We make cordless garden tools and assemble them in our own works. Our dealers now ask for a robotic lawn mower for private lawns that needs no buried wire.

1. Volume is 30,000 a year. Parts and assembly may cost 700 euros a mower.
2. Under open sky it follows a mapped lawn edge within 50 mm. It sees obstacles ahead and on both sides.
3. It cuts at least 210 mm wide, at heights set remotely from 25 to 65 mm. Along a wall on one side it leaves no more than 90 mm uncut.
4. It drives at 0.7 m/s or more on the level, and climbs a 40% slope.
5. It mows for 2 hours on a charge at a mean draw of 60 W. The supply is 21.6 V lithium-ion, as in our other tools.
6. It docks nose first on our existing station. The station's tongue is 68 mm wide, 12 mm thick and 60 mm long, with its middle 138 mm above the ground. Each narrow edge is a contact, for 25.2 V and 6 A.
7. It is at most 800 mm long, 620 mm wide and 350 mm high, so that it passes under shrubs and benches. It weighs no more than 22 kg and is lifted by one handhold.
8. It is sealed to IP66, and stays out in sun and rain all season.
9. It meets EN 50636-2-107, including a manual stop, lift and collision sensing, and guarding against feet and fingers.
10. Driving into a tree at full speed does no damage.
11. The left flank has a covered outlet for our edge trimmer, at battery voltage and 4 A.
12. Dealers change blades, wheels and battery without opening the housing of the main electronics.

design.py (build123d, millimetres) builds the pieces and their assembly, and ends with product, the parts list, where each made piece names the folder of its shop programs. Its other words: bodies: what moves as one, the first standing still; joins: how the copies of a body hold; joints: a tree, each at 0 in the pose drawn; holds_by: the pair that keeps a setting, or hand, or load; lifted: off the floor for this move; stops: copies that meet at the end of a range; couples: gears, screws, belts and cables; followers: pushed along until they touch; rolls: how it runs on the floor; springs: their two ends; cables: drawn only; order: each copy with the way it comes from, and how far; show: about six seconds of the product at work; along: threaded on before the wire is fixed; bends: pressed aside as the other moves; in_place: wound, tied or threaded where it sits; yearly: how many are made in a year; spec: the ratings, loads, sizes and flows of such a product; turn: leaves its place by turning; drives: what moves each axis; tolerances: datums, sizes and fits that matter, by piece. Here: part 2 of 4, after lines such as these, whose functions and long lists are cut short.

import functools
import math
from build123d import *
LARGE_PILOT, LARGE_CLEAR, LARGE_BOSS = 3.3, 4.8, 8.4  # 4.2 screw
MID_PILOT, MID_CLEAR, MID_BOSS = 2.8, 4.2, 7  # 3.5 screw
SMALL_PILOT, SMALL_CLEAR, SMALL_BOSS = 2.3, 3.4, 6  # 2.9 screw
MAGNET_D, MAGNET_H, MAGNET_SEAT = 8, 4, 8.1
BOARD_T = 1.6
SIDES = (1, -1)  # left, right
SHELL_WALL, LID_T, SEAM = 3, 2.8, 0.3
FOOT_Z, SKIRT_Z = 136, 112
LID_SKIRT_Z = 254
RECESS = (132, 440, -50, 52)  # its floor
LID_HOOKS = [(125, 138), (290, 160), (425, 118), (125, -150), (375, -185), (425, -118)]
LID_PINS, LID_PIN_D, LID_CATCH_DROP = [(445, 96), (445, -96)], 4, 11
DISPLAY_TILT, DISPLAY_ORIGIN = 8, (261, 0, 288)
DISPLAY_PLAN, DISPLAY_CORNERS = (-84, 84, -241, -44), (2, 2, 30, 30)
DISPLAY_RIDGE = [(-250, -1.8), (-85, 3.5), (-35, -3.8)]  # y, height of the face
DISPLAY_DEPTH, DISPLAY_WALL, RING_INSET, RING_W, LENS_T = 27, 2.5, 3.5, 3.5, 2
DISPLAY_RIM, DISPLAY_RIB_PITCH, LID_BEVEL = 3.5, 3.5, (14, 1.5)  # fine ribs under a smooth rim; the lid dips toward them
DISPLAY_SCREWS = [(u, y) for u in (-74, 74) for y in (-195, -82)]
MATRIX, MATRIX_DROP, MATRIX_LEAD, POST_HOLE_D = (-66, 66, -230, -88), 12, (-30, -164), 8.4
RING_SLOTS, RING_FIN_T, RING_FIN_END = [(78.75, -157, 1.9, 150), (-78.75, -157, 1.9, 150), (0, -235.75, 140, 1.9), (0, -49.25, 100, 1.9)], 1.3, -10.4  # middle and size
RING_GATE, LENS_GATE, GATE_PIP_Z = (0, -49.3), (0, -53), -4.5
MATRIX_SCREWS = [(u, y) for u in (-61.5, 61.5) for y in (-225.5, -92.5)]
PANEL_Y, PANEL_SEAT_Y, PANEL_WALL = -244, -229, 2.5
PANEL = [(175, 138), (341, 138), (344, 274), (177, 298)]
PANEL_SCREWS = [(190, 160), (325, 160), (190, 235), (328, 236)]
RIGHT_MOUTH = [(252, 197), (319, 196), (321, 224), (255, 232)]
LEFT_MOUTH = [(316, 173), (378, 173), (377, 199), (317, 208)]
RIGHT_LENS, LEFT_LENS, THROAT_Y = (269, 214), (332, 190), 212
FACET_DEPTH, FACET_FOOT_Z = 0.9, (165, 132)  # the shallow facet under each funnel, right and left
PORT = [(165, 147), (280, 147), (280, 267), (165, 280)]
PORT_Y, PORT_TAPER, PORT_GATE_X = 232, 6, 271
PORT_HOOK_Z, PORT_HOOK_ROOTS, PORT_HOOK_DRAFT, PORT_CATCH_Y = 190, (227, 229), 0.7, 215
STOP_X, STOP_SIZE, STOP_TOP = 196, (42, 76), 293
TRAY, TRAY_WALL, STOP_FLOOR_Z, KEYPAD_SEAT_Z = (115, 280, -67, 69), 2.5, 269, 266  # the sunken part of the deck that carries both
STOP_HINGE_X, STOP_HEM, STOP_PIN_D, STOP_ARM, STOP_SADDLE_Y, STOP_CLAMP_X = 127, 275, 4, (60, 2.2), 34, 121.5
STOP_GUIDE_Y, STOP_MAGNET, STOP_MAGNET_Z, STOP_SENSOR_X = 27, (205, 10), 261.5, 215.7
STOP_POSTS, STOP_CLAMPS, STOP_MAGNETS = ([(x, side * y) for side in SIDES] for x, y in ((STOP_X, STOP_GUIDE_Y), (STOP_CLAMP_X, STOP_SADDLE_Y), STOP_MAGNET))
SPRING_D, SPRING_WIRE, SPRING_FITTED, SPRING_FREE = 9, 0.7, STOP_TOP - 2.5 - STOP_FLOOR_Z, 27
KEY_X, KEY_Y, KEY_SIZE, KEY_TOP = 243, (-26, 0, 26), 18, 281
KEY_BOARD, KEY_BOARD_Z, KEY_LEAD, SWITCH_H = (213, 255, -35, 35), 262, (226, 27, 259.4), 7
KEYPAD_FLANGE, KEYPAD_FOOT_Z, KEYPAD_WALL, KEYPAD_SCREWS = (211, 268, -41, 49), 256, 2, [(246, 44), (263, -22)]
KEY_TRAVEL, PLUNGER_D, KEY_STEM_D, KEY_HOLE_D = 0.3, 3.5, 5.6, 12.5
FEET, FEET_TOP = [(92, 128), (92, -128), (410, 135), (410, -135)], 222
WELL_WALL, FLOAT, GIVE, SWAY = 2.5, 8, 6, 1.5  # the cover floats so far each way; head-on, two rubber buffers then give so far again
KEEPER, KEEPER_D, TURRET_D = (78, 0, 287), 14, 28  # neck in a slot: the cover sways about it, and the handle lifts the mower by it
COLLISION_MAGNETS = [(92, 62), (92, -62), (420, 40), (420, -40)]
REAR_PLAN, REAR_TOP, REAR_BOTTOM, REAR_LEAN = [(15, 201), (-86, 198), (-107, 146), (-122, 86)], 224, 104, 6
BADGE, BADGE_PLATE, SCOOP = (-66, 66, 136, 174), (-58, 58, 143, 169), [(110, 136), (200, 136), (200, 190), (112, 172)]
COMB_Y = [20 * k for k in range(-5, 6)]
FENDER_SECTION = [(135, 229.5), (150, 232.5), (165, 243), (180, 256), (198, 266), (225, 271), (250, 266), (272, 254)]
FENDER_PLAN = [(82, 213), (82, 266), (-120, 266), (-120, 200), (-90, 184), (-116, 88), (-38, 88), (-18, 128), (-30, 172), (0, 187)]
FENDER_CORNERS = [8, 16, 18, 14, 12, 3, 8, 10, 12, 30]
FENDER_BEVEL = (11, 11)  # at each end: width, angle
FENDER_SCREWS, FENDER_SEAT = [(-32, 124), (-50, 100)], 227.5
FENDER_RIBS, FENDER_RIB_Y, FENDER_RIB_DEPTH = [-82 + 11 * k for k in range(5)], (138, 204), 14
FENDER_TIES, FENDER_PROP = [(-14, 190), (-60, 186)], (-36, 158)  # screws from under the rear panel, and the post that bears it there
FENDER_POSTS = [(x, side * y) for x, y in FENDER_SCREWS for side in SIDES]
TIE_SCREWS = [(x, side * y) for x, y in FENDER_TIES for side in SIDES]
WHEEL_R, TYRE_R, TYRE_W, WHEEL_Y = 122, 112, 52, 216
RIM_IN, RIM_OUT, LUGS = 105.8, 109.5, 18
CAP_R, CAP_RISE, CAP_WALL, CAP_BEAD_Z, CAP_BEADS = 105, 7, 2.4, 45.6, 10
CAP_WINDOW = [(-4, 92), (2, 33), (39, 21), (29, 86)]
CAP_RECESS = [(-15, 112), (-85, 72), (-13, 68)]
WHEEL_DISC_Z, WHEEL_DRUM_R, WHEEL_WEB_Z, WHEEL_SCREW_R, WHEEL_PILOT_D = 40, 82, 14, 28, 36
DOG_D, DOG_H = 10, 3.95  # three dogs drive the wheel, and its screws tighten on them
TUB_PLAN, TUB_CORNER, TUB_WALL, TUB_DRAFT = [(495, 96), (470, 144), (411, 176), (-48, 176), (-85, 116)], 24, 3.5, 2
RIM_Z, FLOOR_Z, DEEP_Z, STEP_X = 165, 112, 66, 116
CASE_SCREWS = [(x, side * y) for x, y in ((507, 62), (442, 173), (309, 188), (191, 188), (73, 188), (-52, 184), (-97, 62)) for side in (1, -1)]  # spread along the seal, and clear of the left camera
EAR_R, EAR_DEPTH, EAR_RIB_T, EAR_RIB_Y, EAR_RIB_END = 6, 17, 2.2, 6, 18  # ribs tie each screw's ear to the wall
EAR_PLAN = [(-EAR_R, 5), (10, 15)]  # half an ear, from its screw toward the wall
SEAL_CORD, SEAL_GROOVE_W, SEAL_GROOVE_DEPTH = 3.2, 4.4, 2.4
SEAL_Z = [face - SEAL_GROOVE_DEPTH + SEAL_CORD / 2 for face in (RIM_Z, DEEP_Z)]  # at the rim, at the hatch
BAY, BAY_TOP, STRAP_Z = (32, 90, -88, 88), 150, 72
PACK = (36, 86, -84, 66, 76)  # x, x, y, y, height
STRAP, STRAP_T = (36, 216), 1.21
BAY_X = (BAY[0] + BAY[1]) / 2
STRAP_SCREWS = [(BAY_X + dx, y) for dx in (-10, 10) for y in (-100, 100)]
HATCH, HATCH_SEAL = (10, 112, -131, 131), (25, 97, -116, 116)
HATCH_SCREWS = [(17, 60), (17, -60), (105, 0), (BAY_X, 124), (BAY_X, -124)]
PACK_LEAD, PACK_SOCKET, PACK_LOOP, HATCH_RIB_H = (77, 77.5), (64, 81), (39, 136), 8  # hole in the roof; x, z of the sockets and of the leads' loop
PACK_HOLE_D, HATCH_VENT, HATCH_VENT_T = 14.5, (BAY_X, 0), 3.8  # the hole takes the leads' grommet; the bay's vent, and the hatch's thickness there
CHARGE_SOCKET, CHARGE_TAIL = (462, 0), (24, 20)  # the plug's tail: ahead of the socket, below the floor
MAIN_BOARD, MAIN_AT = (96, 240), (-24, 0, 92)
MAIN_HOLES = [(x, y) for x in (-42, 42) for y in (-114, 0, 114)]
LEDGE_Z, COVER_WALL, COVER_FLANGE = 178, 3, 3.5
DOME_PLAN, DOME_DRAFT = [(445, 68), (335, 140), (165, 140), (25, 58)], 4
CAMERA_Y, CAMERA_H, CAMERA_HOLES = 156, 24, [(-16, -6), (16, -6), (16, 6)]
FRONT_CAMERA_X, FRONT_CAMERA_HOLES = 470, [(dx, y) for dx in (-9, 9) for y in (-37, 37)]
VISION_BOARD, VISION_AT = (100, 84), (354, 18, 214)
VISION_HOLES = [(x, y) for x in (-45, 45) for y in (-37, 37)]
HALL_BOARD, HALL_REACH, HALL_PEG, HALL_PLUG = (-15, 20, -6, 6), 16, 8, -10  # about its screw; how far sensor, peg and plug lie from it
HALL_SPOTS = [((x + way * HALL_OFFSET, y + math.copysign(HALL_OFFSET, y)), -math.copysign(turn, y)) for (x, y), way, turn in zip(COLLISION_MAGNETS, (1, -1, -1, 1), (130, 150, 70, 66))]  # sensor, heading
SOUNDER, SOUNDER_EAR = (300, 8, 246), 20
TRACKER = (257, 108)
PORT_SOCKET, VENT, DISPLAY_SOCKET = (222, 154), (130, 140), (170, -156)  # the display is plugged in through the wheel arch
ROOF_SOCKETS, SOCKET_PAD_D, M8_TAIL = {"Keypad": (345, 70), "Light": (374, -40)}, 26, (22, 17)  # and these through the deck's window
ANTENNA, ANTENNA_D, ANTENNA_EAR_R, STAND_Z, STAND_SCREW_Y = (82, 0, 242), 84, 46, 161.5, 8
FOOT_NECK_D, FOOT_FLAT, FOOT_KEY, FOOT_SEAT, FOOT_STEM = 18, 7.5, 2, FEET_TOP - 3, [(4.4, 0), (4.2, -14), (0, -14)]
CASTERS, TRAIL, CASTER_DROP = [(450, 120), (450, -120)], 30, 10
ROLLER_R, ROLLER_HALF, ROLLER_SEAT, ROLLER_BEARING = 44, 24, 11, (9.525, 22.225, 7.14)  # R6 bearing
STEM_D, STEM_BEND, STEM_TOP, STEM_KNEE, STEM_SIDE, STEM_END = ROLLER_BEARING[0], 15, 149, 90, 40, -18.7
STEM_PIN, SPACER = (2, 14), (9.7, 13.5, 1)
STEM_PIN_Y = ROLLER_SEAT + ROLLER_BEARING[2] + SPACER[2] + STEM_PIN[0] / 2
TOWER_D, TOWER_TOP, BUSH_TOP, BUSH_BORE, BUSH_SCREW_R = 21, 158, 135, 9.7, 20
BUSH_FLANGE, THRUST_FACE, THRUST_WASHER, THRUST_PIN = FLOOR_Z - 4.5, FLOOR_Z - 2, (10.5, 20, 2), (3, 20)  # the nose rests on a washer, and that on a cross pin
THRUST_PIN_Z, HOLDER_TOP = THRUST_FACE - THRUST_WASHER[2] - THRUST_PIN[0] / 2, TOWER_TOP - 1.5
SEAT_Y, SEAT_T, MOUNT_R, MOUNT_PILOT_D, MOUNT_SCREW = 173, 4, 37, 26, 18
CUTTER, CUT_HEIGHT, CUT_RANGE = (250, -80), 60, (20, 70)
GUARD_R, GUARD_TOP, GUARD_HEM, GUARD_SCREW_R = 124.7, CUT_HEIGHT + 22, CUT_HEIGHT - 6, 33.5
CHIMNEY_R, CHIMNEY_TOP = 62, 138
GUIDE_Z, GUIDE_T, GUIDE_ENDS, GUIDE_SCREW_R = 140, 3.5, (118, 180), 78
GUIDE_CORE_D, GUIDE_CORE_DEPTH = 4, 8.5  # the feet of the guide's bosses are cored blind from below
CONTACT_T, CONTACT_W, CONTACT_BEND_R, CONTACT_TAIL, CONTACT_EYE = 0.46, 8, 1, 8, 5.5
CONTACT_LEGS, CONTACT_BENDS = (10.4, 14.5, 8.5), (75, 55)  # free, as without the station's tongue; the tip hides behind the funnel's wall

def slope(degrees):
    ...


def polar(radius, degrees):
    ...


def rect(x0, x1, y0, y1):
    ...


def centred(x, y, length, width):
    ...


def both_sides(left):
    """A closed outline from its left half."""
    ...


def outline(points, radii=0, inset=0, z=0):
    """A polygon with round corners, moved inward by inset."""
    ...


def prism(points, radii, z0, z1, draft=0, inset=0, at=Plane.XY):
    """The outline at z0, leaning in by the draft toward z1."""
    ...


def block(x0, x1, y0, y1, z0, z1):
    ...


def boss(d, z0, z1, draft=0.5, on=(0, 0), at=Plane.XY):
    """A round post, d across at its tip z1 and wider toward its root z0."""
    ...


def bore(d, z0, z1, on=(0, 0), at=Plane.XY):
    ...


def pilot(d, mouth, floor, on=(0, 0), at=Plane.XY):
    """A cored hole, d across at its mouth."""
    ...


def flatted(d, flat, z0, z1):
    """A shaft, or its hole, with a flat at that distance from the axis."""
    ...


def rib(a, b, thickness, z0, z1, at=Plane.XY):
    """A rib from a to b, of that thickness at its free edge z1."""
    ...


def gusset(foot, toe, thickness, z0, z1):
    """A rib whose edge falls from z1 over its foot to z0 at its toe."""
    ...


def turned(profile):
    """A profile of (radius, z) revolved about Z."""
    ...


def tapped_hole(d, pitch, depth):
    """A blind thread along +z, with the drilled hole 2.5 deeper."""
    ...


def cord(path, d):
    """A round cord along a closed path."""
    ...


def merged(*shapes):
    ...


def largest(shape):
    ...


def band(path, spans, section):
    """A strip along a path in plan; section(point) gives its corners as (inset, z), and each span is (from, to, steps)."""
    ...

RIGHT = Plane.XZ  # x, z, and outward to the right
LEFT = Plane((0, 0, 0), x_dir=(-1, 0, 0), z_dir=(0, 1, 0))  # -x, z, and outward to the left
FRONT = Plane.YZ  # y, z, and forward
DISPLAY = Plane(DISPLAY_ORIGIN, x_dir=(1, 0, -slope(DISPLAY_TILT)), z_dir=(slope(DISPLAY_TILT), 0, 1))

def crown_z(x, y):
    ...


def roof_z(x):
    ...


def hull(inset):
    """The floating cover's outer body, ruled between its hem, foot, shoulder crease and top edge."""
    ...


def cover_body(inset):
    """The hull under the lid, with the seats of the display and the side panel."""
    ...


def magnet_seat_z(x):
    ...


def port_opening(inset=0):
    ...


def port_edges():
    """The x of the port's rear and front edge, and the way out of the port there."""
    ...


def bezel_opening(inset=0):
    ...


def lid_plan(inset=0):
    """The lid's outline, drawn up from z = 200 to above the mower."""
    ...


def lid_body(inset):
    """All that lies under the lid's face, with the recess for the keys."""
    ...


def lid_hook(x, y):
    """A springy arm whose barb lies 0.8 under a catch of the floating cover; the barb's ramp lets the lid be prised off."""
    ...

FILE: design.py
def make_lid():
    with BuildPart() as lid:
        add(lid_body(0) & lid_plan())
        add(lid_body(LID_T - 0.05), mode=Mode.SUBTRACT)
        skirt = [(x + 1.5, y) for x, y in ((18, 107), (9, 86), (5, 52), (3, 0))]
        rear = band(Edge.make_spline([Vector(p) for p in both_sides(skirt)]), [(0, 1, 10)], lambda p: [(0, crown_z(p.X, p.Y) - 1.5), (-0.8, LID_SKIRT_Z), (-2.6, LID_SKIRT_Z), (-3.4, crown_z(p.X, p.Y) - 1.5)])
        add(rear)
        back, front = DISPLAY_ORIGIN[0] + DISPLAY_PLAN[0] - 3, DISPLAY_ORIGIN[0] + DISPLAY_PLAN[1] - 0.5
        add(prism(rect(back, front, -270, DISPLAY_PLAN[3] + 1), DISPLAY_CORNERS, 230, 320), mode=Mode.SUBTRACT)
        width, depth = LID_BEVEL
        for x, way, end in ((back, 1, -215), (front, -1, -245)):
            bevel = lambda p: [(way * u, crown_z(x - way * u, p.Y) + rise) for u, rise in ((-1, -depth), (width, 0.1), (width, 3), (-1, 3))]
            add(band(Edge.make_line((x, RECESS[2]), (x, end)), [(0, 1, 6)], bevel), mode=Mode.SUBTRACT)
        # Six hooks and two pins
        add([lid_hook(*spot) for spot in LID_HOOKS] + [boss(LID_PIN_D, crown_z(*spot) - 1.5, crown_z(*spot) - 8, 1, spot) for spot in LID_PINS])
        add(prism(centred(STOP_X, 0, *STOP_SIZE), 11, 270, 285, 0, -0.7), mode=Mode.SUBTRACT)
        add([prism(centred(KEY_X, y, KEY_SIZE, KEY_SIZE), 6, 270, 285, 0, -0.3) for y in KEY_Y], mode=Mode.SUBTRACT)
    return largest(lid.part)


def under_display_face(drop):
    return prism([(-250, -60), *((y, w - drop) for y, w in DISPLAY_RIDGE), (-35, -60)], 0, -120, 120, at=FRONT)


def display_plan(inset, w0=6, w1=-DISPLAY_DEPTH, draft=0):
    return prism(rect(*DISPLAY_PLAN), DISPLAY_CORNERS, w0, w1, draft, inset)


def display_ribs():
    """Upright ribs round the three sides that stand out of the lid."""
    edge, ribs = outline(rect(*DISPLAY_PLAN), DISPLAY_CORNERS), []
    count = round(edge.length / DISPLAY_RIB_PITCH)
    for point, way in ((edge @ (k / count), edge % (k / count)) for k in range(count)):
        if point.Y > DISPLAY_PLAN[2] + 4:
            (y0, w0), (y1, w1) = DISPLAY_RIDGE[:2] if point.Y < DISPLAY_RIDGE[1][0] else DISPLAY_RIDGE[1:]
            out = Vector(way.Y, -way.X)
            ribs.append(rib(point - out, point + out * 0.2, 1.4, -DISPLAY_DEPTH, w0 + (w1 - w0) * (point.Y - y0) / (y1 - y0) - DISPLAY_RIM))
    return ribs


def make_display_housing():
    with BuildPart() as housing:
        add([display_plan(0, -DISPLAY_DEPTH, 6, 1) & under_display_face(0), *display_ribs()])
        add(display_plan(DISPLAY_WALL, -DISPLAY_DEPTH - 1, 6, 1) & under_display_face(LENS_T + 2), mode=Mode.SUBTRACT)
        posts = [boss(MID_BOSS, 4, DISPLAY_WALL - DISPLAY_DEPTH, 0.5, spot) for spot in DISPLAY_SCREWS] + [boss(SMALL_BOSS, 4, -MATRIX_DROP, 0.5, spot) for spot in MATRIX_SCREWS]
        add([post & under_display_face(LENS_T + 1) for post in posts])
        add(display_plan(RING_INSET, 6, -12) - under_display_face(LENS_T), mode=Mode.SUBTRACT)
        u0, u1, y0, y1 = MATRIX
        add(prism(rect(u0 + 9, u1 - 9, y0 + 2, y1 - 2), 6, -MATRIX_DROP, 6), mode=Mode.SUBTRACT)
        add([prism(centred(*slot), 0, -MATRIX_DROP, 6) for slot in RING_SLOTS], mode=Mode.SUBTRACT)  # the light's way to the ring
        add(prism(rect(-3, 3, LENS_GATE[1] - 2.5, RING_GATE[1] + 1.6), 0, -MATRIX_DROP, 6), mode=Mode.SUBTRACT)  # room for the gates of ring and lens
        add([pilot(MID_PILOT, DISPLAY_WALL - DISPLAY_DEPTH, 2, spot) & under_display_face(LENS_T + 1.8) for spot in DISPLAY_SCREWS], mode=Mode.SUBTRACT)
        add([pilot(SMALL_PILOT, -MATRIX_DROP, 4, spot) for spot in MATRIX_SCREWS], mode=Mode.SUBTRACT)
    return housing.part


def make_display_back():
    with BuildPart() as back:
        add(display_plan(DISPLAY_WALL + 0.1, -DISPLAY_DEPTH, DISPLAY_WALL - DISPLAY_DEPTH, 1))
        add([bore(d, -DISPLAY_DEPTH, 0, spot) for d, spot in [(12.3, MATRIX_LEAD), *((MID_CLEAR, spot) for spot in DISPLAY_SCREWS)]], mode=Mode.SUBTRACT)
    return back.part


def make_light_ring():
    with BuildPart() as ring:
        add(display_plan(RING_INSET + 0.1, 6, -12) & under_display_face(0))
        add([under_display_face(LENS_T - 0.05), display_plan(RING_INSET + RING_W, 7, -13)], mode=Mode.SUBTRACT)
        # Fins lead the light up from the LEDs; the gate is on a pip among them
        fins = [prism(centred(*slot), 0, RING_FIN_END, 6, -0.5, (min(slot[2:]) - RING_FIN_T) / 2) for slot in RING_SLOTS]
        add([shape & under_display_face(LENS_T / 2) for shape in (*fins, boss(2.4, 0, RING_FIN_END, 1, RING_GATE))])
    return ring.part


def make_display_lens():
    with BuildPart() as lens:
        add(display_plan(RING_INSET + RING_W + 0.1, 6, -12) & under_display_face(0))
        add(under_display_face(LENS_T - 0.05), mode=Mode.SUBTRACT)
        add(boss(2.6, GATE_PIP_Z + 2, GATE_PIP_Z, 3, LENS_GATE))  # pip for the gate
    return lens.part


def funnel(mouth, lens, face_y, grow, past=0):
    """A side camera's funnel, from its mouth in the flank to its throat before the lens."""
    throat_y = math.copysign(THROAT_Y - past, face_y)
    return RIGHT * Solid.make_loft([outline(mouth, 2, -grow, -face_y), outline(centred(*lens, 24, 18), 2, -grow * 1.3, -throat_y)], ruled=True)


def panel_seat(z):
    """How far out the drafted seat of the side panel lies at that height."""
    return -PANEL_SEAT_Y - (z - FOOT_Z) * slope(0.5)


def panel_body(inset):
    return prism(PANEL, 3, 200 - inset, -PANEL_Y - inset, 0.7, inset - 0.5, RIGHT)


def display_room():
    return DISPLAY * prism(rect(-99, 99, -DISPLAY_DEPTH - SEAM, 20), 0, SEAM - DISPLAY_PLAN[2], 180, -3, at=RIGHT)


def make_side_panel():
    with BuildPart() as panel:
        add(panel_body(0))
        chamfer(panel.faces().sort_by(Axis.Y)[0].edges(), 1)
        add(panel_body(PANEL_WALL), mode=Mode.SUBTRACT)
        add(display_room(), mode=Mode.SUBTRACT)
        add(cover_body(-0.4), mode=Mode.SUBTRACT)
        add(funnel(RIGHT_MOUTH, RIGHT_LENS, PANEL_Y + 1, 2.2))
        add(funnel(RIGHT_MOUTH, RIGHT_LENS, PANEL_Y - 0.1, 0, 0.1), mode=Mode.SUBTRACT)
        (rear, top), (front, _) = RIGHT_MOUTH[:2]
        facet = [(PANEL_Y + FACET_DEPTH, top + 1), (PANEL_Y - 1, top + 1), (PANEL_Y - 1, FACET_FOOT_Z[0]), (PANEL_Y, FACET_FOOT_Z[0])]
        add(prism(facet, 0, rear + 2, front - 2, at=FRONT), mode=Mode.SUBTRACT)
        add([boss(MID_BOSS, -PANEL_Y - 1, panel_seat(z) + 0.03, 0.5, (x, z), RIGHT) for x, z in PANEL_SCREWS])
        add([pilot(MID_PILOT, panel_seat(z), -PANEL_Y - 2, (x, z), RIGHT) for x, z in PANEL_SCREWS], mode=Mode.SUBTRACT)
    return largest(panel.part)


def make_camera_bezel():
    with BuildPart() as bezel:
        add(bezel_opening(0.05) & hull(0))
        add(hull(SHELL_WALL), mode=Mode.SUBTRACT)
        add(funnel(LEFT_MOUTH, LEFT_LENS, PORT_Y - 3.5, 1.9) & hull(1))
        add(funnel(LEFT_MOUTH, LEFT_LENS, PORT_Y - 0.5, 0, 0.1), mode=Mode.SUBTRACT)
    return largest(bezel.part)


def port_notches(floor):
    # The edge is open over each barb
    return [prism(centred(-x, PORT_HOOK_Z, 4, 11), 0, floor, 240, -PORT_HOOK_DRAFT, (PORT_CATCH_Y - floor) * slope(PORT_HOOK_DRAFT), LEFT) for x, _ in port_edges()]


def make_port_cover():
    (rear, bottom), (front, _) = PORT[:2]
    with BuildPart() as port:
        add(port_opening(0.25) & hull(0))
        add(hull(SHELL_WALL), mode=Mode.SUBTRACT)
        add(port_notches(PORT_CATCH_Y), mode=Mode.SUBTRACT)
        for (x, out), root in zip(port_edges(), PORT_HOOK_ROOTS):  # hooks
            arm = [(-2 - v * slope(PORT_HOOK_DRAFT), v) for v in (root - PORT_CATCH_Y, 0.15)]
            profile = [(-3.9, root - PORT_CATCH_Y), *arm, (-1.1, -0.75), (-1.1, -1.2), (-2.5, -4.5), (-3.4, -4.5)]
            taper = prism(centred(-x, PORT_HOOK_Z, 20, 10), 0, PORT_Y, PORT_CATCH_Y - 6, PORT_HOOK_DRAFT, at=LEFT)
            add(prism([(x + out * u, PORT_CATCH_Y + v) for u, v in profile], 0, PORT_HOOK_Z - 6, PORT_HOOK_Z + 6) & taper)
        add(prism(rect(-front + 6, -rear - 6, bottom + 4, bottom + 9), 2, PORT_Y + 2, PORT_Y - 1.8, 10, 0, LEFT), mode=Mode.SUBTRACT)  # finger groove
    return largest(port.part)


def rear_body(inset):
    plan = both_sides([(REAR_PLAN[0][0] + 10 * inset, REAR_PLAN[0][1]), *REAR_PLAN[1:]])
    body = prism(plan, [0, 12, 90, 90, 90, 90, 12, 0], REAR_TOP - inset, REAR_BOTTOM - inset, REAR_LEAN, inset * (1 + slope(REAR_LEAN)))
    deeper = Pos(5 + inset, 0, 0) * prism(both_sides(REAR_PLAN), [0, 12, 90, 90, 90, 90, 12, 0], REAR_TOP, REAR_BOTTOM, REAR_LEAN)
    pockets = [prism(rect(*BADGE), 12, -122, -104, 20, -inset - 2, FRONT)]
    pockets += [prism([(side * y, z) for y, z in SCOOP], 8, -114, -74, 6, -inset, FRONT) for side in (1, -1)]
    plate = prism(rect(*BADGE_PLATE), 10, -100, -130, 3, inset - 0.8, FRONT) & Pos(2 + inset, 0, 0) * prism(both_sides(REAR_PLAN), [0, 12, 90, 90, 90, 90, 12, 0], REAR_TOP, REAR_BOTTOM, REAR_LEAN)
    return body.cut(*(pocket - deeper for pocket in pockets)).fuse(plate)


def rear_opening(grow=0):
    return prism([(-76, 60), (60, 60), (60, 204), (-76, 204)], [0, 0, 0, 14], -250, 250, 0, -grow, RIGHT)


def comb_profile(y, length):
    """A tooth of the comb under the tail, seen from the side."""
    root = REAR_PLAN[-1][0] + 14 + max(abs(y) - 80, 0) / 7
    return [(root, 110), (root + 2, 96), (root + 12, 84), (root + length, 84), (root + length, 109)]


def make_rear_panel():
    with BuildPart() as panel:
        add(rear_body(0))
        add(rear_body(SHELL_WALL), mode=Mode.SUBTRACT)
        add(rear_opening(), mode=Mode.SUBTRACT)
        for y in COMB_Y:
            add(prism(comb_profile(y, 13.5), 0, -y - 3, -y + 3, at=RIGHT) & prism(rect(y - 1.7, y + 1.7, 70, 120), 0, -110, -85, 0.7, at=FRONT))
        add([boss(LARGE_CLEAR, REAR_TOP + 1, REAR_TOP - SHELL_WALL - 0.5, 3, spot) for spot in FENDER_POSTS + TIE_SCREWS], mode=Mode.SUBTRACT)
    return largest(panel.part)


def under_fender(drop):
    """All that lies under the left fender's face, which arches a little along its length."""
    sections = []
    for x, sag in ((-135, 6), (-15, 0), (105, 4)):
        points = [Vector(x, y, z - drop - sag * min(k / 4, 1)) for k, (y, z) in enumerate(FENDER_SECTION)]
        corners = [points[-1], Vector(x, points[-1].Y, 200 - drop), Vector(x, 70, 200 - drop), Vector(x, 70, points[0].Z), points[0]]
        sections.append(Wire([Edge.make_spline(points, [(0, 1, 0), (0, 1, -0.8)], parameters=list(range(len(points)))), *(Edge.make_line(a, b) for a, b in zip(corners, corners[1:]))]))
    return Solid.make_loft(sections)


def make_left_fender():
    with BuildPart() as fender:
        add(prism(FENDER_PLAN, FENDER_CORNERS, REAR_TOP, 280, 1.5, -0.8) & under_fender(0))
        add(under_fender(8), mode=Mode.SUBTRACT)
        width, angle = FENDER_BEVEL
        for end, way in ((FENDER_PLAN[1][0], 1), (FENDER_PLAN[2][0], -1)):
            crease = Axis((end - way * width, 0, FENDER_SECTION[-2][1]), (0, way, 0))
            add(block(end - width - 4, end + width + 4, FENDER_PLAN[4][1], 280, REAR_TOP + 10, 280) - under_fender(0).rotate(crease, angle), mode=Mode.SUBTRACT)
        root, tip = FENDER_RIB_Y
        pocket = prism(FENDER_PLAN, FENDER_CORNERS, REAR_TOP - 1, 280, 1.5, 1.8) & prism(rect(-200, 200, root + 3, 300), 0, REAR_TOP - 2, 281, 2)
        add(pocket & under_fender(3.9), mode=Mode.SUBTRACT)
        add([(rib((x, root), (x, tip), 2, 275, REAR_TOP) & under_fender(1.2)) - under_fender(FENDER_RIB_DEPTH) for x in FENDER_RIBS])
        add([shape & under_fender(1.2) for spot in FENDER_TIES for shape in (boss(LARGE_BOSS - 0.6, 275, REAR_TOP, 0.5, spot), rib((spot[0], spot[1] + 9), spot, 2, 275, REAR_TOP))])
        add([pilot(LARGE_PILOT, REAR_TOP, 270, spot) & under_fender(3.5) for spot in FENDER_TIES], mode=Mode.SUBTRACT)
        add([bore(LARGE_CLEAR, REAR_TOP, REAR_TOP + 6, spot) for spot in FENDER_SCREWS] + [boss(9.2, FENDER_SEAT + 4, FENDER_SEAT, 2, spot) for spot in FENDER_SCREWS], mode=Mode.SUBTRACT)
    return largest(fender.part)


def make_right_fender():
    with BuildPart() as fender:
        add(make_left_fender())
        mirror(about=Plane.XZ, mode=Mode.REPLACE)
    return fender.part


# ---------------------------------------------------------------- drive wheel


def wheel_profile():
    disc, drum, web = WHEEL_DISC_Z, WHEEL_DRUM_R, WHEEL_WEB_Z
    outside = [(WHEEL_PILOT_D / 2 + 0.1, disc + 4), (drum + 1, disc + 4), (drum + 3.5, disc + 1.5), (drum + 4.5, web + 3.5), (RIM_IN - 0.6, web + 3.5)]
    rim = [(RIM_IN + 0.4, 46.3), (RIM_IN - 0.6, 47.1), (RIM_IN - 0.6, 48), (RIM_IN, TYRE_W - 2), (RIM_OUT - 0.4, TYRE_W - 2), (RIM_OUT, web + 2), (RIM_OUT - 0.2, 2), (RIM_IN + 0.3, 2)]
    return [*outside, *rim, (RIM_IN, web), (drum + 1, web), (drum, disc - 1), (drum - 1, disc), (WHEEL_PILOT_D / 2 + 0.7, disc), (WHEEL_PILOT_D / 2 + 0.1, disc + 0.6)]


def make_wheel():
    with BuildPart() as wheel:
        with BuildSketch(Plane.XZ):
            Polygon(*wheel_profile(), align=None)
        revolve(axis=Axis.Z)
        with PolarLocations(0, 15):
            add(rib((WHEEL_DRUM_R + 2, 0), (RIM_IN + 1.5, 0), 2, WHEEL_WEB_Z + 1, 4))
        with PolarLocations(0, 10):  # stops for the cap
            add(rib((RIM_IN - 3.5, 0), (RIM_IN + 1, 0), 2, WHEEL_WEB_Z + 2, 42))
        with PolarLocations(WHEEL_SCREW_R, 3):
            add(bore(DOG_D + 0.7, WHEEL_DISC_Z, WHEEL_DISC_Z + 5), mode=Mode.SUBTRACT)
    return wheel.part


def make_tread():
    middle = TYRE_W / 2
    lug = Solid.make_loft([outline(rect(-6, 6, middle, TYRE_W - 1), 0, 0, TYRE_R - 1), outline(rect(-2, 2, middle, TYRE_W - 5), 0, 0, WHEEL_R)], ruled=True)
    with BuildPart() as tread:
        with BuildSketch(Plane.XZ):
            lips = [(RIM_IN, TYRE_W - 2), (RIM_IN, TYRE_W), (TYRE_R - 1.3, TYRE_W), (TYRE_R - 0.4, TYRE_W - 0.9), (TYRE_R, middle), (TYRE_R - 0.4, 0.9), (TYRE_R - 1.3, 0), (RIM_IN + 0.3, 0), (RIM_IN + 0.3, 2)]
            Polygon(*lips, (RIM_OUT - 0.2, 2), (RIM_OUT, WHEEL_WEB_Z + 2), (RIM_OUT - 0.4, TYRE_W - 2), align=None)
        revolve(axis=Axis.Z)
        with PolarLocations(0, LUGS, 180 / LUGS):
            add(FRONT * lug)
        with PolarLocations(0, LUGS):
            add(Pos(0, 0, TYRE_W) * Rot(180, 0, 0) * (FRONT * lug))
    return tread.part


def cap_dome(drop):
    rim, top = TYRE_W - drop, TYRE_W + CAP_RISE - drop
    arc = Edge.make_tangent_arc((5, 0, top), (1, 0, 0), (CAP_R - drop, 0, rim))
    corners = [(CAP_R - drop, 0, rim), (CAP_R - drop, 0, 30), (0, 0, 30), (0, 0, top), (5, 0, top)]
    return Solid.revolve(Face(Wire([arc, *(Edge.make_line(a, b) for a, b in zip(corners, corners[1:]))])), 360, Axis.Z)


def make_wheel_cap():
    with BuildPart() as cap:
        add(cap_dome(0) & bore(2 * CAP_R + 4, TYRE_W - 2, 70))
        add(cap_dome(CAP_WALL), mode=Mode.SUBTRACT)
        with BuildSketch(Plane.XZ):  # skirt
            Polygon((CAP_R - 2, 42), (CAP_R - 0.5, 42), (CAP_R + 0.1, CAP_BEAD_Z), (CAP_R + 0.04, TYRE_W - 0.1), (CAP_R - 2.3, TYRE_W - 0.1), align=None)
        revolve(axis=Axis.Z)
        bead = turned([(CAP_R - 1, 42.5), (CAP_R - 0.6, 42.5), (CAP_R + 1, CAP_BEAD_Z), (CAP_R + 0.95, 46.45), (CAP_R - 0.5, 47.6), (CAP_R - 1, 47.6)])
        with PolarLocations(0, CAP_BEADS, 180 / CAP_BEADS):  # short beads that lie 0.8 under the rim's lip
            add(bead & block(CAP_R - 5, CAP_R + 5, -7, 7, 40, 50))
        add([(Rot(0, 0, 72 * k) * prism(CAP_WINDOW, 6, 49, 60, -5, -1.9)) & cap_dome(1.4) for k in range(5)])
        with PolarLocations(0, 5):
            add(prism(CAP_WINDOW, 6, 48, 62, -6, 0), mode=Mode.SUBTRACT)
        skin = bore(2 * CAP_R - 5, 48, 62) - cap_dome(0.9)
        add([(Rot(0, 0, 72 * k) * prism(CAP_RECESS, 7, 49, 63, -15, 1.3)) & skin for k in range(5)], mode=Mode.SUBTRACT)
    return cap.part


def make_stop_button():
    plan, hinge, (width, thickness) = centred(0, 0, *STOP_SIZE), STOP_HINGE_X - STOP_X, STOP_ARM
    with BuildPart() as button:
        add(prism(plan, 11, STOP_HEM, STOP_TOP, 1.5))
        chamfer(button.faces().sort_by(Axis.Z)[-1].edges(), 2.5)
        # The arm under the lid, with its ribs and hinge pins
        add([prism(rect(hinge, -10, -width / 2, width / 2), 0, STOP_HEM, STOP_HEM + thickness, 2), bore(STOP_PIN_D, -STOP_SADDLE_Y - 3, STOP_SADDLE_Y + 3, (hinge, STOP_HEM), RIGHT)])
        add([bore(STOP_PIN_D + 1.6, side * (width / 2 - 2), side * (STOP_SADDLE_Y - 3.4), (hinge, STOP_HEM), RIGHT) for side in SIDES])
        add([rib((hinge, a), (0.8 - STOP_SIZE[0] / 2, b), 1.6, STOP_HEM + 1, STOP_HEM - 2) for a, b in ((-24, 24), (24, -24), (26, 26), (-26, -26))])
        add(prism(plan, 11, STOP_HEM - 3, STOP_TOP - 2.5, 3, 1.9), mode=Mode.SUBTRACT)
        with Locations((0, STOP_GUIDE_Y), (0, -STOP_GUIDE_Y)):  # posts for the springs, and for the washers that end the travel
            add(boss(SMALL_BOSS, STOP_TOP - 2, STOP_FLOOR_Z - TRAY_WALL))
            add(pilot(SMALL_PILOT + 0.05, STOP_FLOOR_Z - 3, STOP_TOP - 8), mode=Mode.SUBTRACT)
        with Locations(*[(x - STOP_X, y) for x, y in STOP_MAGNETS]):  # magnet tubes
            add(boss(MAGNET_D + 2.6, STOP_TOP - 2, STOP_MAGNET_Z))
            add([pilot(MAGNET_SEAT + 0.05, STOP_MAGNET_Z, STOP_MAGNET_Z + MAGNET_H), boss(6.2, STOP_MAGNET_Z, STOP_TOP - 2.5)], mode=Mode.SUBTRACT)
    return button.part


def keypad_room(z):
    """The keypad housing's hollow, from its foot up to z."""
    return prism(rect(*KEY_BOARD), 2, KEYPAD_FOOT_Z, z, 0.5, -0.25)


def key_lead_way():
    x, y, z = KEY_LEAD
    return bore(4.1, 2 - y, -KEYPAD_FLANGE[3], (x, z), RIGHT)


def make_keypad_housing():
    plan, ceiling = rect(*KEY_BOARD), STOP_FLOOR_Z - KEYPAD_WALL
    with BuildPart() as housing:
        add([prism(plan, 2, KEYPAD_SEAT_Z, end, 0.5, -KEYPAD_WALL) for end in (KEYPAD_FOOT_Z, STOP_FLOOR_Z)])
        add(prism(rect(*KEYPAD_FLANGE), 4, KEYPAD_SEAT_Z, KEYPAD_SEAT_Z + KEYPAD_WALL, 0.5))
        add([keypad_room(KEY_BOARD_Z + BOARD_T), prism(plan, 2, KEYPAD_FOOT_Z, ceiling, 0.5, 0.6), key_lead_way()], mode=Mode.SUBTRACT)
        add([bore(KEY_HOLE_D, ceiling, STOP_FLOOR_Z, (KEY_X, y)) for y in KEY_Y] + [bore(SMALL_CLEAR, KEYPAD_SEAT_Z, STOP_FLOOR_Z, spot) for spot in KEYPAD_SCREWS], mode=Mode.SUBTRACT)
    return housing.part


def make_keypad_potting():
    with BuildPart() as resin:
        add(keypad_room(KEY_BOARD_Z))
        add(key_lead_way(), mode=Mode.SUBTRACT)
    return resin.part


def make_key_seal():
    """A grommet that is squeezed into the housing's hole; its diaphragm ends in a collar that is stretched over the key's stem."""
    hole, stem = KEY_HOLE_D / 2 + 0.2, KEY_STEM_D / 2 - 0.15
    with BuildPart() as seal:
        with BuildSketch(Plane.XZ):
            rim = [(4.9, -3.2), (hole - 0.3, -3.2), (hole + 0.5, -2.5), (hole + 0.5, -KEYPAD_WALL), (hole, -KEYPAD_WALL), (hole, 0), (hole + 1, 0), (hole + 0.9, 0.9)]
            Polygon(*rim, (stem + 1.2, 0.9), (stem + 1.1, 3), (stem, 3), (stem, 0.2), (4.8, 0.2), align=None)
        revolve(axis=Axis.Z)
    return seal.part

def make_key():
    plan, foot = centred(0, 0, KEY_SIZE, KEY_SIZE), KEY_BOARD_Z + BOARD_T + SWITCH_H
    with BuildPart() as key:
        add(prism(plan, 6, foot, KEY_TOP, 1))
        chamfer(key.faces().sort_by(Axis.Z)[-1].edges(), 1)
        add(prism(plan, 6, foot - 1, KEY_TOP - 2, 1, 1.8), mode=Mode.SUBTRACT)
        add(boss(KEY_STEM_D, KEY_TOP - 1, foot - 2.5))  # socket for the switch's plunger
        add([bore(PLUNGER_D - 0.08, foot - 2.5, foot), pilot(2.6, foot, KEY_TOP - 2)], mode=Mode.SUBTRACT)
    return key.part


def make_stop_spring():
    with BuildPart() as spring:
        add(bore(SPRING_D, 0, SPRING_FITTED))
        add(bore(SPRING_D - 2 * SPRING_WIRE, 0, SPRING_FITTED), mode=Mode.SUBTRACT)
    return spring.part


# ---------------------------------------------------------------- base tub and upper cover


def tub_plan(inset, z0, z1, draft=0):
    return prism(both_sides(TUB_PLAN), TUB_CORNER, z0, z1, draft, inset)


@functools.cache
def tub_body(inset):
    """The tub as a solid, less the battery bay, the caster towers and the step in its floor."""
    body = tub_plan(inset, RIM_Z + bool(inset), DEEP_Z + inset, TUB_DRAFT)
    step = prism([(STEP_X - 3, 49), (STEP_X + 8, FLOOR_Z), (540, FLOOR_Z), (540, 49)], [0, 5, 0, 0], -200, 200, 0, -inset, RIGHT)
    bay = prism(rect(*BAY), 5, DEEP_Z - 1, BAY_TOP + inset, 1, -inset)
    strap_room = prism(centred(BAY_X, 0, STRAP[0] + 4, STRAP[1] + 4), 4, DEEP_Z - 1, STRAP_Z + inset, 3, -inset)
    towers = [boss(TOWER_D - 0.8 + 2 * inset, FLOOR_Z - 1, TOWER_TOP + inset, 0.5, spot) for spot in CASTERS]
    return body.cut(step, bay, strap_room, *towers)


def ear_frame(spot):
    """The frame of a case screw: x runs squarely toward the tub's wall."""
    wall, _ = outline(both_sides(TUB_PLAN), TUB_CORNER).closest_points((*spot, 0))
    return Location(Plane((*spot, 0), x_dir=wall - Vector(spot), z_dir=(0, 0, 1)))


def case_ear(z):
    """A screw ear from the joint to z; it widens into the flange."""
    return prism(both_sides(EAR_PLAN), [EAR_R, 0, 0, EAR_R], RIM_Z, z, 2)


def caster_spot(caster, radius, degrees):
    """A place round a caster's swivel; the right caster's mirror the left's."""
    dx, dy = polar(radius, degrees)
    return caster[0] + dx, caster[1] + dy * math.copysign(1, caster[1])


def cutter_spots(radius, count, start=0):
    return [(CUTTER[0] + x, CUTTER[1] + y) for x, y in (polar(radius, start + 360 * k / count) for k in range(count))]


BUSH_SCREWS = [caster_spot(caster, BUSH_SCREW_R, angle) for caster in CASTERS for angle in (135, 315)]
CASTER_HALLS = [caster_spot(caster, HALL_REACH, 225) for caster in CASTERS]
MAIN_SCREWS = [(MAIN_AT[0] + x, y) for x, y in MAIN_HOLES]
STAND_SCREWS = [(ANTENNA[0], y) for y in (STAND_SCREW_Y, -STAND_SCREW_Y)]
MOUNT_SCREWS = centred(0, 0, 2 * MOUNT_SCREW, 2 * MOUNT_SCREW)


def motor_seat(side):
    """A hub motor's frame: z runs outward along the axle."""
    return Plane((0, side * SEAT_Y, WHEEL_R), x_dir=(-side, 0, 0), z_dir=(0, side, 0))


def motor_holes():
    return [bore(d, -SEAT_T - 0.5, 1, spot, motor_seat(1)) for d, spot in [(MOUNT_PILOT_D + 0.2, (0, 0)), *((5.5, spot) for spot in MOUNT_SCREWS)]]


def tub_ribs():
    floor, deep = FLOOR_Z + 1, DEEP_Z + 1
    ribs = [rib((x, 14), (x, 173), 2.2, floor, FLOOR_Z + 15) for x in (160, 230, 300, 370)]
    ribs += [rib((125, y), (end, y), 2.2, floor, FLOOR_Z + 14) for y, end in ((14, 420), (95, 420))]
    ribs += [rib((400, -173), (400, 14), 2.2, floor, FLOOR_Z + 15)]
    ribs += [rib(a, b, 2.2, floor, GUIDE_Z - 5) for a, b in zip(cutter_spots(CHIMNEY_R + 2, 6), cutter_spots(GUIDE_SCREW_R - 2.5, 6))]
    ribs += [rib((x, side * 140), (x, side * 171), 2.2, deep, 98) for x in (-32, 32) for side in (1, -1)]
    ribs += [rib((-80, y), (30, y), 2.2, deep, DEEP_Z + 14) for y in (-42, 42, 114, -114)]
    ribs += [rib((BAY[0], y), (BAY[1] + 1.5, y), 2.2, BAY_TOP + 1, STAND_Z + 3) for _, y in STAND_SCREWS]  # the antenna's stand bears on these, ahead of its screws and behind
    return ribs + [rib(caster_spot(caster, TOWER_D / 2 + 1, angle), caster_spot(caster, BUSH_SCREW_R - 2, angle), 2, floor, FLOOR_Z + 12) for caster in CASTERS for angle in (135, 315)]


def make_base_tub():
    flange = RIM_Z - 4.5
    with BuildPart() as tub:
        add([tub_body(0), tub_plan(-7, RIM_Z, flange, TUB_DRAFT)])
        with Locations(*map(ear_frame, CASE_SCREWS)):
            add(merged(case_ear(flange), boss(LARGE_BOSS, flange + 1, RIM_Z - EAR_DEPTH, 1), rib((0, 0), (EAR_RIB_END, 0), EAR_RIB_T, flange + 1, RIM_Z - EAR_DEPTH + 1)))
        add(tub_body(TUB_WALL), mode=Mode.SUBTRACT)
        add(tub_plan(-SEAL_GROOVE_W, RIM_Z - SEAL_GROOVE_DEPTH, RIM_Z + 1) - tub_plan(0, flange, RIM_Z + 2), mode=Mode.SUBTRACT)
        # Seats of the hub motors
        pad = lambda side: prism(rect(-38, 38, side * (SEAT_Y - SEAT_T), side * (SEAT_Y + 9)), 0, DEEP_Z + 1, flange + 0.5, 0.5, (DEEP_Z + 1 - WHEEL_R) * slope(0.5))
        add([pad(side) & tub_body(1) for side in (1, -1)])
        seat = merged(boss(2 * MOUNT_R + 0.8, 9, 0, 2, at=motor_seat(1)), *motor_holes())
        add([seat, seat.mirror(Plane.XZ)], mode=Mode.SUBTRACT)
        # Chimney round the cutter; the guard stops on its lower end
        stop = GUARD_TOP + CUT_RANGE[1] - CUT_HEIGHT
        chimney = [(0, stop), (CHIMNEY_R + 3.8, stop), (CHIMNEY_R + 4.2, FLOOR_Z + 1), (CHIMNEY_R + 3.5, CHIMNEY_TOP), (0, CHIMNEY_TOP)]
        add([Pos(CUTTER) * turned(chimney), *tub_ribs()])
        add([boss(2 * CHIMNEY_R, stop - 1, CHIMNEY_TOP + 1, 1, CUTTER), bore(12.3, FLOOR_Z - 1, FLOOR_Z + 5, CHARGE_SOCKET), bore(PACK_HOLE_D, BAY_TOP - 1, BAY_TOP + 5, PACK_LEAD)], mode=Mode.SUBTRACT)
        # Ribs that hold the battery
        x0, x1, y0, y1, _ = PACK
        holds = [((BAY[0] - 1, y), (x0 - 0.8, y)) for y in (-60, -10, 45)] + [((BAY[1] + 1, y), (x1 + 0.8, y)) for y in (-60, -10, 45)] + [((BAY_X, BAY[2] - 1), (BAY_X, y0 - 0.8))]
        holds += [((BAY[0] - 1, y1 + 2), (x0 + 7, y1 + 2)), ((BAY[1] + 1, y1 + 2), (x1 - 7, y1 + 2))]
        add([rib(a, b, 1.6, BAY_TOP + 1, STRAP_Z + 8) for a, b in holds])
        add([rib((BAY[0], y), (BAY[1], y), 2, BAY_TOP + 1, STRAP_Z + PACK[4]) for y in (-40, 20)])
        # Bosses: (spots, boss, pilot, root, tip); screws come from above into the first, from below into the second
        above = [(cutter_spots(GUIDE_SCREW_R, 6), LARGE_BOSS, LARGE_PILOT, FLOOR_Z + 1, GUIDE_Z), (MAIN_SCREWS, MID_BOSS, MID_PILOT, DEEP_Z + 1, MAIN_AT[2]),
                 (STAND_SCREWS, MID_BOSS, MID_PILOT, BAY_TOP + 1, STAND_Z + 3), (CASTER_HALLS, SMALL_BOSS, SMALL_PILOT, FLOOR_Z + 1, TOWER_TOP + TUB_WALL)]
        below = [(HATCH_SCREWS, LARGE_BOSS, LARGE_PILOT, DEEP_Z, DEEP_Z + 15), (STRAP_SCREWS, LARGE_BOSS, LARGE_PILOT, STRAP_Z, STRAP_Z + 19), (BUSH_SCREWS, MID_BOSS, MID_PILOT, FLOOR_Z, FLOOR_Z + 14)]
        add([boss(d, root + 0.5, tip, 0.5, spot) for spots, d, _, root, tip in above + below for spot in spots])
        add([pilot(d, tip, max(root + 1.5, tip - 5 * d), spot) for spots, _, d, root, tip in above for spot in spots], mode=Mode.SUBTRACT)
        add([pilot(d, root, tip - 2.5, spot) for spots, _, d, root, tip in below for spot in spots], mode=Mode.SUBTRACT)
        add([pilot(LARGE_PILOT, RIM_Z, RIM_Z - 14.5, spot) for spot in CASE_SCREWS], mode=Mode.SUBTRACT)
        add([pilot(GUIDE_CORE_D, FLOOR_Z, FLOOR_Z + GUIDE_CORE_DEPTH, spot) for spot in cutter_spots(GUIDE_SCREW_R, 6)], mode=Mode.SUBTRACT)
        add([boss(2.8, TOWER_TOP + 2, TOWER_TOP + TUB_WALL + 2, 1, caster_spot(caster, HALL_REACH - HALL_PEG, 225)) for caster in CASTERS])  # pegs of the Hall boards
    return tub.part


def make_perimeter_seal():
    with BuildPart() as seal:
        add(cord(outline(both_sides(TUB_PLAN), TUB_CORNER, -SEAL_GROOVE_W / 2, SEAL_Z[0]), SEAL_CORD))
    return seal.part


def make_battery_hatch():
    top = DEEP_Z - SEAL_GROOVE_DEPTH
    with BuildPart() as hatch:
        add(prism(rect(*HATCH), 12, top, top - 3, 2))
        for middle in (SEAL_GROOVE_W / 2 + 0.8, -SEAL_GROOVE_W / 2 - 0.8):  # the seal's groove
            add(prism(rect(*HATCH_SEAL), 9, top, DEEP_Z, 2, middle - 0.8) - prism(rect(*HATCH_SEAL), 9, top, DEEP_Z, -2, middle + 0.8))
        keel = top - 3 - HATCH_RIB_H  # a rib under the seal keeps it squeezed between the screws
        add(prism(rect(*HATCH_SEAL), 9, top - 2, keel, 1, -1.2) - prism(rect(*HATCH_SEAL), 9, top - 2, keel, -1, 1.2))
        add([boss(LARGE_BOSS - 0.6, top, DEEP_Z, 2, spot) for spot in HATCH_SCREWS])
        add(boss(19, top - 2, top - HATCH_VENT_T, 2, HATCH_VENT))  # pad that keeps the vent's thread clear of the strap
        add([rib((HATCH_SEAL[0] + 2.8, y), (HATCH_SEAL[1] - 2.8, y), 1.8, top, DEEP_Z - 0.3) for y in (-60, -20, 20, 60)])
        add([bore(LARGE_CLEAR, top - 4, DEEP_Z, spot) for spot in HATCH_SCREWS] + [bore(12.3, top - 4, DEEP_Z, HATCH_VENT)], mode=Mode.SUBTRACT)
    return hatch.part


def make_hatch_seal():
    with BuildPart() as seal:
        add(cord(outline(rect(*HATCH_SEAL), 9, 0, SEAL_Z[1]), SEAL_CORD))
    return seal.part


def make_battery_strap():
    with BuildPart() as strap:
        with BuildSketch():
            RectangleRounded(*STRAP, 3)
            with Locations(*[(x - BAY_X, y) for x, y in STRAP_SCREWS]):
                Circle(LARGE_CLEAR / 2, mode=Mode.SUBTRACT)
        extrude(amount=STRAP_T)
    return strap.part


RIGHT_CAMERA = Plane((RIGHT_LENS[0], -CAMERA_Y, RIGHT_LENS[1] - CAMERA_H / 2), x_dir=(-1, 0, 0), z_dir=(0, 0, 1))
LEFT_CAMERA = Plane((LEFT_LENS[0], CAMERA_Y, LEFT_LENS[1] - CAMERA_H / 2))
FRONT_CAMERA = Plane((FRONT_CAMERA_X, 0, LEDGE_Z))
SOUNDER_SEAT = Plane(SOUNDER)
SEATS = [(RIGHT_CAMERA, CAMERA_HOLES), (LEFT_CAMERA, CAMERA_HOLES), (FRONT_CAMERA, FRONT_CAMERA_HOLES), (SOUNDER_SEAT, [(0, SOUNDER_EAR), (0, -SOUNDER_EAR)])]
VISION_SCREWS = [(VISION_AT[0] + x, VISION_AT[1] + y) for x, y in VISION_HOLES]


def socket_z(x):
    """The level of a socket's pad, which is sunk into the roof and drains forward."""
    return round(roof_z(x + SOCKET_PAD_D / 2 - 3), 1)


def hall_seat(sensor, heading):
    """Where the screw of that sensor's Hall board stands, with the board close under the roof."""
    x, y = (a - b for a, b in zip(sensor, polar(HALL_REACH, heading)))
    front = max(x + polar(u, heading)[0] - polar(v, heading)[1] for u, v in rect(*HALL_BOARD))
    return x, y, round(roof_z(front) - COVER_WALL - 0.6, 1)


@functools.cache
def upper_body(inset):
    """The upper cover as a solid: ledge, dome, the keeper's turret, and the pedestals of the right camera and the sounder."""
    ledge = tub_plan(TUB_WALL + 0.4 + inset, RIM_Z - 3.5 - bool(inset), LEDGE_Z - inset, 1)
    roof = prism([(0, 150), (480, 150), (480, roof_z(480) - inset), (0, roof_z(0) - inset)], 0, -200, 200, at=RIGHT)
    dome = prism(both_sides(DOME_PLAN), 25, LEDGE_Z - 5, 280, DOME_DRAFT, inset) & roof
    pedestal = prism(rect(RIGHT_LENS[0] - 25, RIGHT_LENS[0] + 25, -CAMERA_Y - 14.5, -120), 5, LEDGE_Z - 5, RIGHT_CAMERA.origin.Z - inset, 1, inset)
    sounder = boss(2 * SOUNDER_EAR + 14 - 2 * inset, 225, SOUNDER[2] - inset, 3, SOUNDER[:2])
    tracker = boss(34 + 2 * inset, 260, roof_z(TRACKER[0]) - 11 - inset, 2, TRACKER)
    turret = boss(TURRET_D - 1.5 * inset, 258, KEEPER[2] - 3.5 - inset, 18, KEEPER[:2])
    pads = [boss(SOCKET_PAD_D + 2 * inset, 260, socket_z(x) - inset, 2, (x, y)) for x, y in ROOF_SOCKETS.values()]
    return ledge.fuse(dome, pedestal, sounder, turret).cut(tracker, *pads)


def make_upper_cover():
    flange, post_top = RIM_Z + COVER_FLANGE, REAR_TOP - SHELL_WALL
    with BuildPart() as cover:
        add([upper_body(0), tub_plan(-7, RIM_Z, flange, 2)])
        with Locations(*map(ear_frame, CASE_SCREWS)):
            add(merged(case_ear(flange), *(gusset((EAR_RIB_END, side * EAR_RIB_Y), (-2, side * EAR_RIB_Y), EAR_RIB_T, flange - 1, LEDGE_Z - 0.5) for side in SIDES)))
        add([boss(11, LEDGE_Z - 1, post_top, 2, spot) for spot in FENDER_POSTS])
        for side in SIDES:  # a web ties the fender's posts together, and bears the rear panel beside them
            prop, front, rear = ((x, side * y) for x, y in (FENDER_PROP, *FENDER_SCREWS))
            add([rib(prop, front, 2.2, LEDGE_Z - 1, post_top), rib(front, rear, 2.2, LEDGE_Z - 1, post_top), rib(Vector(prop) - (7, 0), Vector(prop) + (22, 0), 2.2, LEDGE_Z - 1, post_top)])
            add([gusset(spot, Vector(spot) + (26, 0), 2, LEDGE_Z - 1, post_top - 4) for spot in (front, rear)])
        add([upper_body(COVER_WALL), *(boss(5.5, LEDGE_Z - 5, post_top - 17, 2, spot) for spot in FENDER_POSTS)], mode=Mode.SUBTRACT)
        add([bore(LARGE_CLEAR, RIM_Z, flange, spot) for spot in CASE_SCREWS] + [pilot(LARGE_PILOT, post_top, post_top - 14.5, spot) for spot in FENDER_POSTS], mode=Mode.SUBTRACT)
        # Blind bosses and a cable hole under each camera and the sounder
        add([boss(SMALL_BOSS, -1, -10, 0.5, spot, seat) for seat, spots in SEATS for spot in spots])
        add([pilot(SMALL_PILOT, 0, -8, spot, seat) for seat, spots in SEATS for spot in spots] + [bore(8, 1, -5, at=seat) for seat, _ in SEATS], mode=Mode.SUBTRACT)
        # Side stops beside the floating cover's front magnet wells
        for x, y in COLLISION_MAGNETS[2:]:
            gap, top = MAGNET_SEAT / 2 + WELL_WALL + 1.1 + (x - KEEPER[0]) * slope(SWAY), magnet_seat_z(x) + 4
            add([rib((x - FLOAT - GIVE - 3, y + way * gap), (x + FLOAT + 3, y + way * gap), 2, roof_z(x) - 2, top) - upper_body(1.5) for way in SIDES])
            add([rib((x + dx, y + way * gap), (x + dx, y + way * (gap + 7)), 2, roof_z(x) - 2, top - 0.5) - upper_body(1.5) for way in SIDES for dx in (-FLOAT - GIVE, 6)])
        # Blind bosses for the vision board, and a boss and a peg for each Hall board
        add([boss(SMALL_BOSS, VISION_AT[2] + 40, VISION_AT[2], 0.5, spot) & upper_body(1.5) for spot in VISION_SCREWS])
        add([pilot(SMALL_PILOT, VISION_AT[2], min(VISION_AT[2] + 16, roof_z(spot[0]) - 1.8), spot) for spot in VISION_SCREWS], mode=Mode.SUBTRACT)
        for sensor, heading in HALL_SPOTS:
            x, y, z = hall_seat(sensor, heading)
            peg, middle = Vector(x, y) + polar(HALL_PEG, heading), roof_z(x) - COVER_WALL / 2
            add([boss(SMALL_BOSS, middle, z, 0.5, (x, y)), boss(SMALL_BOSS + 0.5, middle, z + 10.7, 1, (x, y)), boss(2.8, roof_z(peg.X) - 1.5, z - 2, 1, (peg.X, peg.Y))])
            add(pilot(SMALL_PILOT, z, z + 8.8, (x, y)), mode=Mode.SUBTRACT)
        # Neck of the floating cover's keeper
        x, y, z = KEEPER
        add([boss(KEEPER_D, z - 4.5, z, 0.5, (x, y)), boss(LARGE_BOSS, z - 5, z - 18, 0.5, (x, y))])
        add(pilot(LARGE_PILOT, z, z - 16, (x, y)), mode=Mode.SUBTRACT)
        add([Pos(spot) * flatted(FOOT_NECK_D, FOOT_FLAT, LEDGE_Z - 4, LEDGE_Z + 1) for spot in FEET], mode=Mode.SUBTRACT)
        fittings = [(*spot, LEDGE_Z) for spot in (PORT_SOCKET, VENT, DISPLAY_SOCKET)] + [(x, y, socket_z(x)) for x, y in ROOF_SOCKETS.values()]
        add([bore(12.3, z - 4, z + 1, (x, y)) for x, y, z in fittings], mode=Mode.SUBTRACT)
    return cover.part


def make_antenna_stand():
    height = ANTENNA[2] - STAND_Z - 3
    ears = [polar(ANTENNA_EAR_R, 120 * k) for k in range(3)]
    with BuildPart() as stand:
        with BuildSketch(Plane.XZ):
            Polygon((0, 0), (15, 0), (21, 44), (40, height - 4), (42, height - 2.5), (42, height), (38.5, height), (18.6, 45), (12.8, 2.5), (0, 2.5), align=None)
        revolve(axis=Axis.Z)
        add([boss(11, height, height - 2.5, 2, spot) for spot in ears] + [boss(SMALL_BOSS, height - 1, height - 9, 0.5, spot) for spot in ears])
        add([bore(SMALL_PILOT, height, height - 9, spot) for spot in ears] + [bore(MID_CLEAR, 0, 3, (0, y)) for _, y in STAND_SCREWS], mode=Mode.SUBTRACT)
    return stand.part


def make_rocking_foot():
    ledge, neck = LEDGE_Z - FOOT_SEAT, FOOT_NECK_D / 2
    grommet = [(5.5, -8), (neck - 0.5, -8), (neck + 2.5, -4), (neck + 2.5, -COVER_WALL), (neck + 0.5, -COVER_WALL), (neck + 0.5, 0), (13, 0), (13, 3), (9.5, 9), (8.5, 18), (9, 27)]
    with BuildPart() as foot:
        with BuildSketch(Plane.XZ):
            Polygon(*((r, ledge + z) for r, z in grommet), (10.5, 0), *FOOT_STEM, (0, -17), (4.5, -17), align=None)
        revolve(axis=Axis.Z)
        add(block(FOOT_FLAT + 0.5, 15, -15, 15, ledge - COVER_WALL, ledge), mode=Mode.SUBTRACT)  # the flat that sets the notches of the boss
    return foot.part


def make_foot_boss():
    top = FEET_TOP - FOOT_SEAT
    with BuildPart() as plug:
        with BuildSketch(Plane.XZ):
            Polygon((0, top), (10.2, top), (10.5, top + 2.5), (12.3, top + 2.5), (12.5, 0), *FOOT_STEM, align=None)
        revolve(axis=Axis.Z)
        add(pilot(LARGE_PILOT, top, top - 14.5), mode=Mode.SUBTRACT)
        add(rib((0, -14), (0, 14), FOOT_KEY + 0.4, top + 3, top), mode=Mode.SUBTRACT)  # notches: the cover's keys take the torque of its screw
    return plug.part


def make_charging_contact():
    point, heading, lower, upper = Vector(-CONTACT_TAIL, 0, 0), 0, [], []
    up = lambda angle: Vector(-math.sin(math.radians(angle)), 0, math.cos(math.radians(angle)))
    for length, angle in zip((CONTACT_TAIL + CONTACT_LEGS[0], *CONTACT_LEGS[1:]), (*CONTACT_BENDS, 0)):
        end = point + up(heading - 90) * length
        lower.append(Edge.make_line(point, end))
        upper.append(Edge.make_line(point + up(heading) * CONTACT_T, end + up(heading) * CONTACT_T))
        point = end
        if angle:
            radius = CONTACT_BEND_R + CONTACT_T if angle > 0 else -CONTACT_BEND_R
            centre = point + up(heading) * radius
            for edges, r in ((lower, radius), (upper, radius - CONTACT_T)):
                edges.append(Edge.make_three_point_arc(*(centre - up(heading + angle * k / 2) * r for k in range(3))))
            heading += angle
            point = centre - up(heading) * radius
    ends = [Edge.make_line(lower[0] @ 0, upper[0] @ 0), Edge.make_line(lower[-1] @ 1, upper[-1] @ 1)]
    with BuildPart() as contact:
        extrude(Face(Wire(lower + upper + ends)), CONTACT_W / 2, (0, 1, 0), both=True)
        add([bore(SMALL_CLEAR, 0, 1), bore(2, 0, 1, (-CONTACT_EYE, 0))], mode=Mode.SUBTRACT)
    return contact.part


# ---------------------------------------------------------------- casters


STEM_PATH = [(0, 0, STEM_TOP), (0, 0, STEM_KNEE), (0, STEM_SIDE, STEM_KNEE), (-TRAIL, STEM_SIDE, ROLLER_R), (-TRAIL, STEM_END, ROLLER_R)]


def make_caster_stem():
    with BuildPart() as stem:
        with BuildLine():
            FilletPolyline(*STEM_PATH, radius=STEM_BEND)
        with BuildSketch(Plane.XY.offset(STEM_TOP)):
            Circle(STEM_D / 2)
        sweep()
        axle = Plane((-TRAIL, STEM_END, ROLLER_R), x_dir=(1, 0, 0), z_dir=(0, 1, 0))
        add(bore(STEM_PIN[0], ROLLER_R - STEM_D, ROLLER_R + STEM_D, (-TRAIL, STEM_PIN_Y)), mode=Mode.SUBTRACT)
        add(bore(THRUST_PIN[0], -STEM_D, STEM_D, (0, THRUST_PIN_Z), RIGHT), mode=Mode.SUBTRACT)
        add([end * tapped_hole(4, 0.7, 10) for end in (axle, Plane((0, 0, STEM_TOP), z_dir=(0, 0, -1)))], mode=Mode.SUBTRACT)
    return stem.part


def make_caster_bush():
    run, cup = BUSH_BORE / 2, THRUST_WASHER[1] / 2 + 0.4
    with BuildPart() as bush:
        add(prism(centred(0, 0, 2 * BUSH_SCREW_R + 12, 26), 10, BUSH_FLANGE, FLOOR_Z, 2))
        add(boss(15, FLOOR_Z, BUSH_TOP))
        with PolarLocations(0, 6):
            add(rib((7, 0), (TOWER_D / 2 - 0.45, 0), 1.8, FLOOR_Z, BUSH_TOP - 3))
        add(turned([(0, BUSH_FLANGE), (cup + 0.2, BUSH_FLANGE), (cup, THRUST_FACE), (run + 0.6, THRUST_FACE), (run, THRUST_FACE + 0.6), (run, BUSH_TOP), (0, BUSH_TOP)]), mode=Mode.SUBTRACT)
        with PolarLocations(BUSH_SCREW_R, 2):
            add(bore(MID_CLEAR, BUSH_FLANGE, FLOOR_Z), mode=Mode.SUBTRACT)
    return bush.part


def make_magnet_holder():
    foot, shelf = BUSH_TOP + CASTER_DROP, STEM_TOP + 2.5
    with BuildPart() as holder:
        with BuildSketch(Plane.XZ):
            inside = [(3.75, HOLDER_TOP), (3.7, shelf), (2.2, shelf), (2.2, STEM_TOP), (STEM_D / 2 + 0.05, STEM_TOP), (STEM_D / 2 + 0.1, foot)]
            Polygon(*inside, (7.5, foot), (7.3, shelf + 1), (5.1, shelf + 1), (5.1, HOLDER_TOP - 0.5), (4.7, HOLDER_TOP), align=None)
        revolve(axis=Axis.Z)
    return holder.part
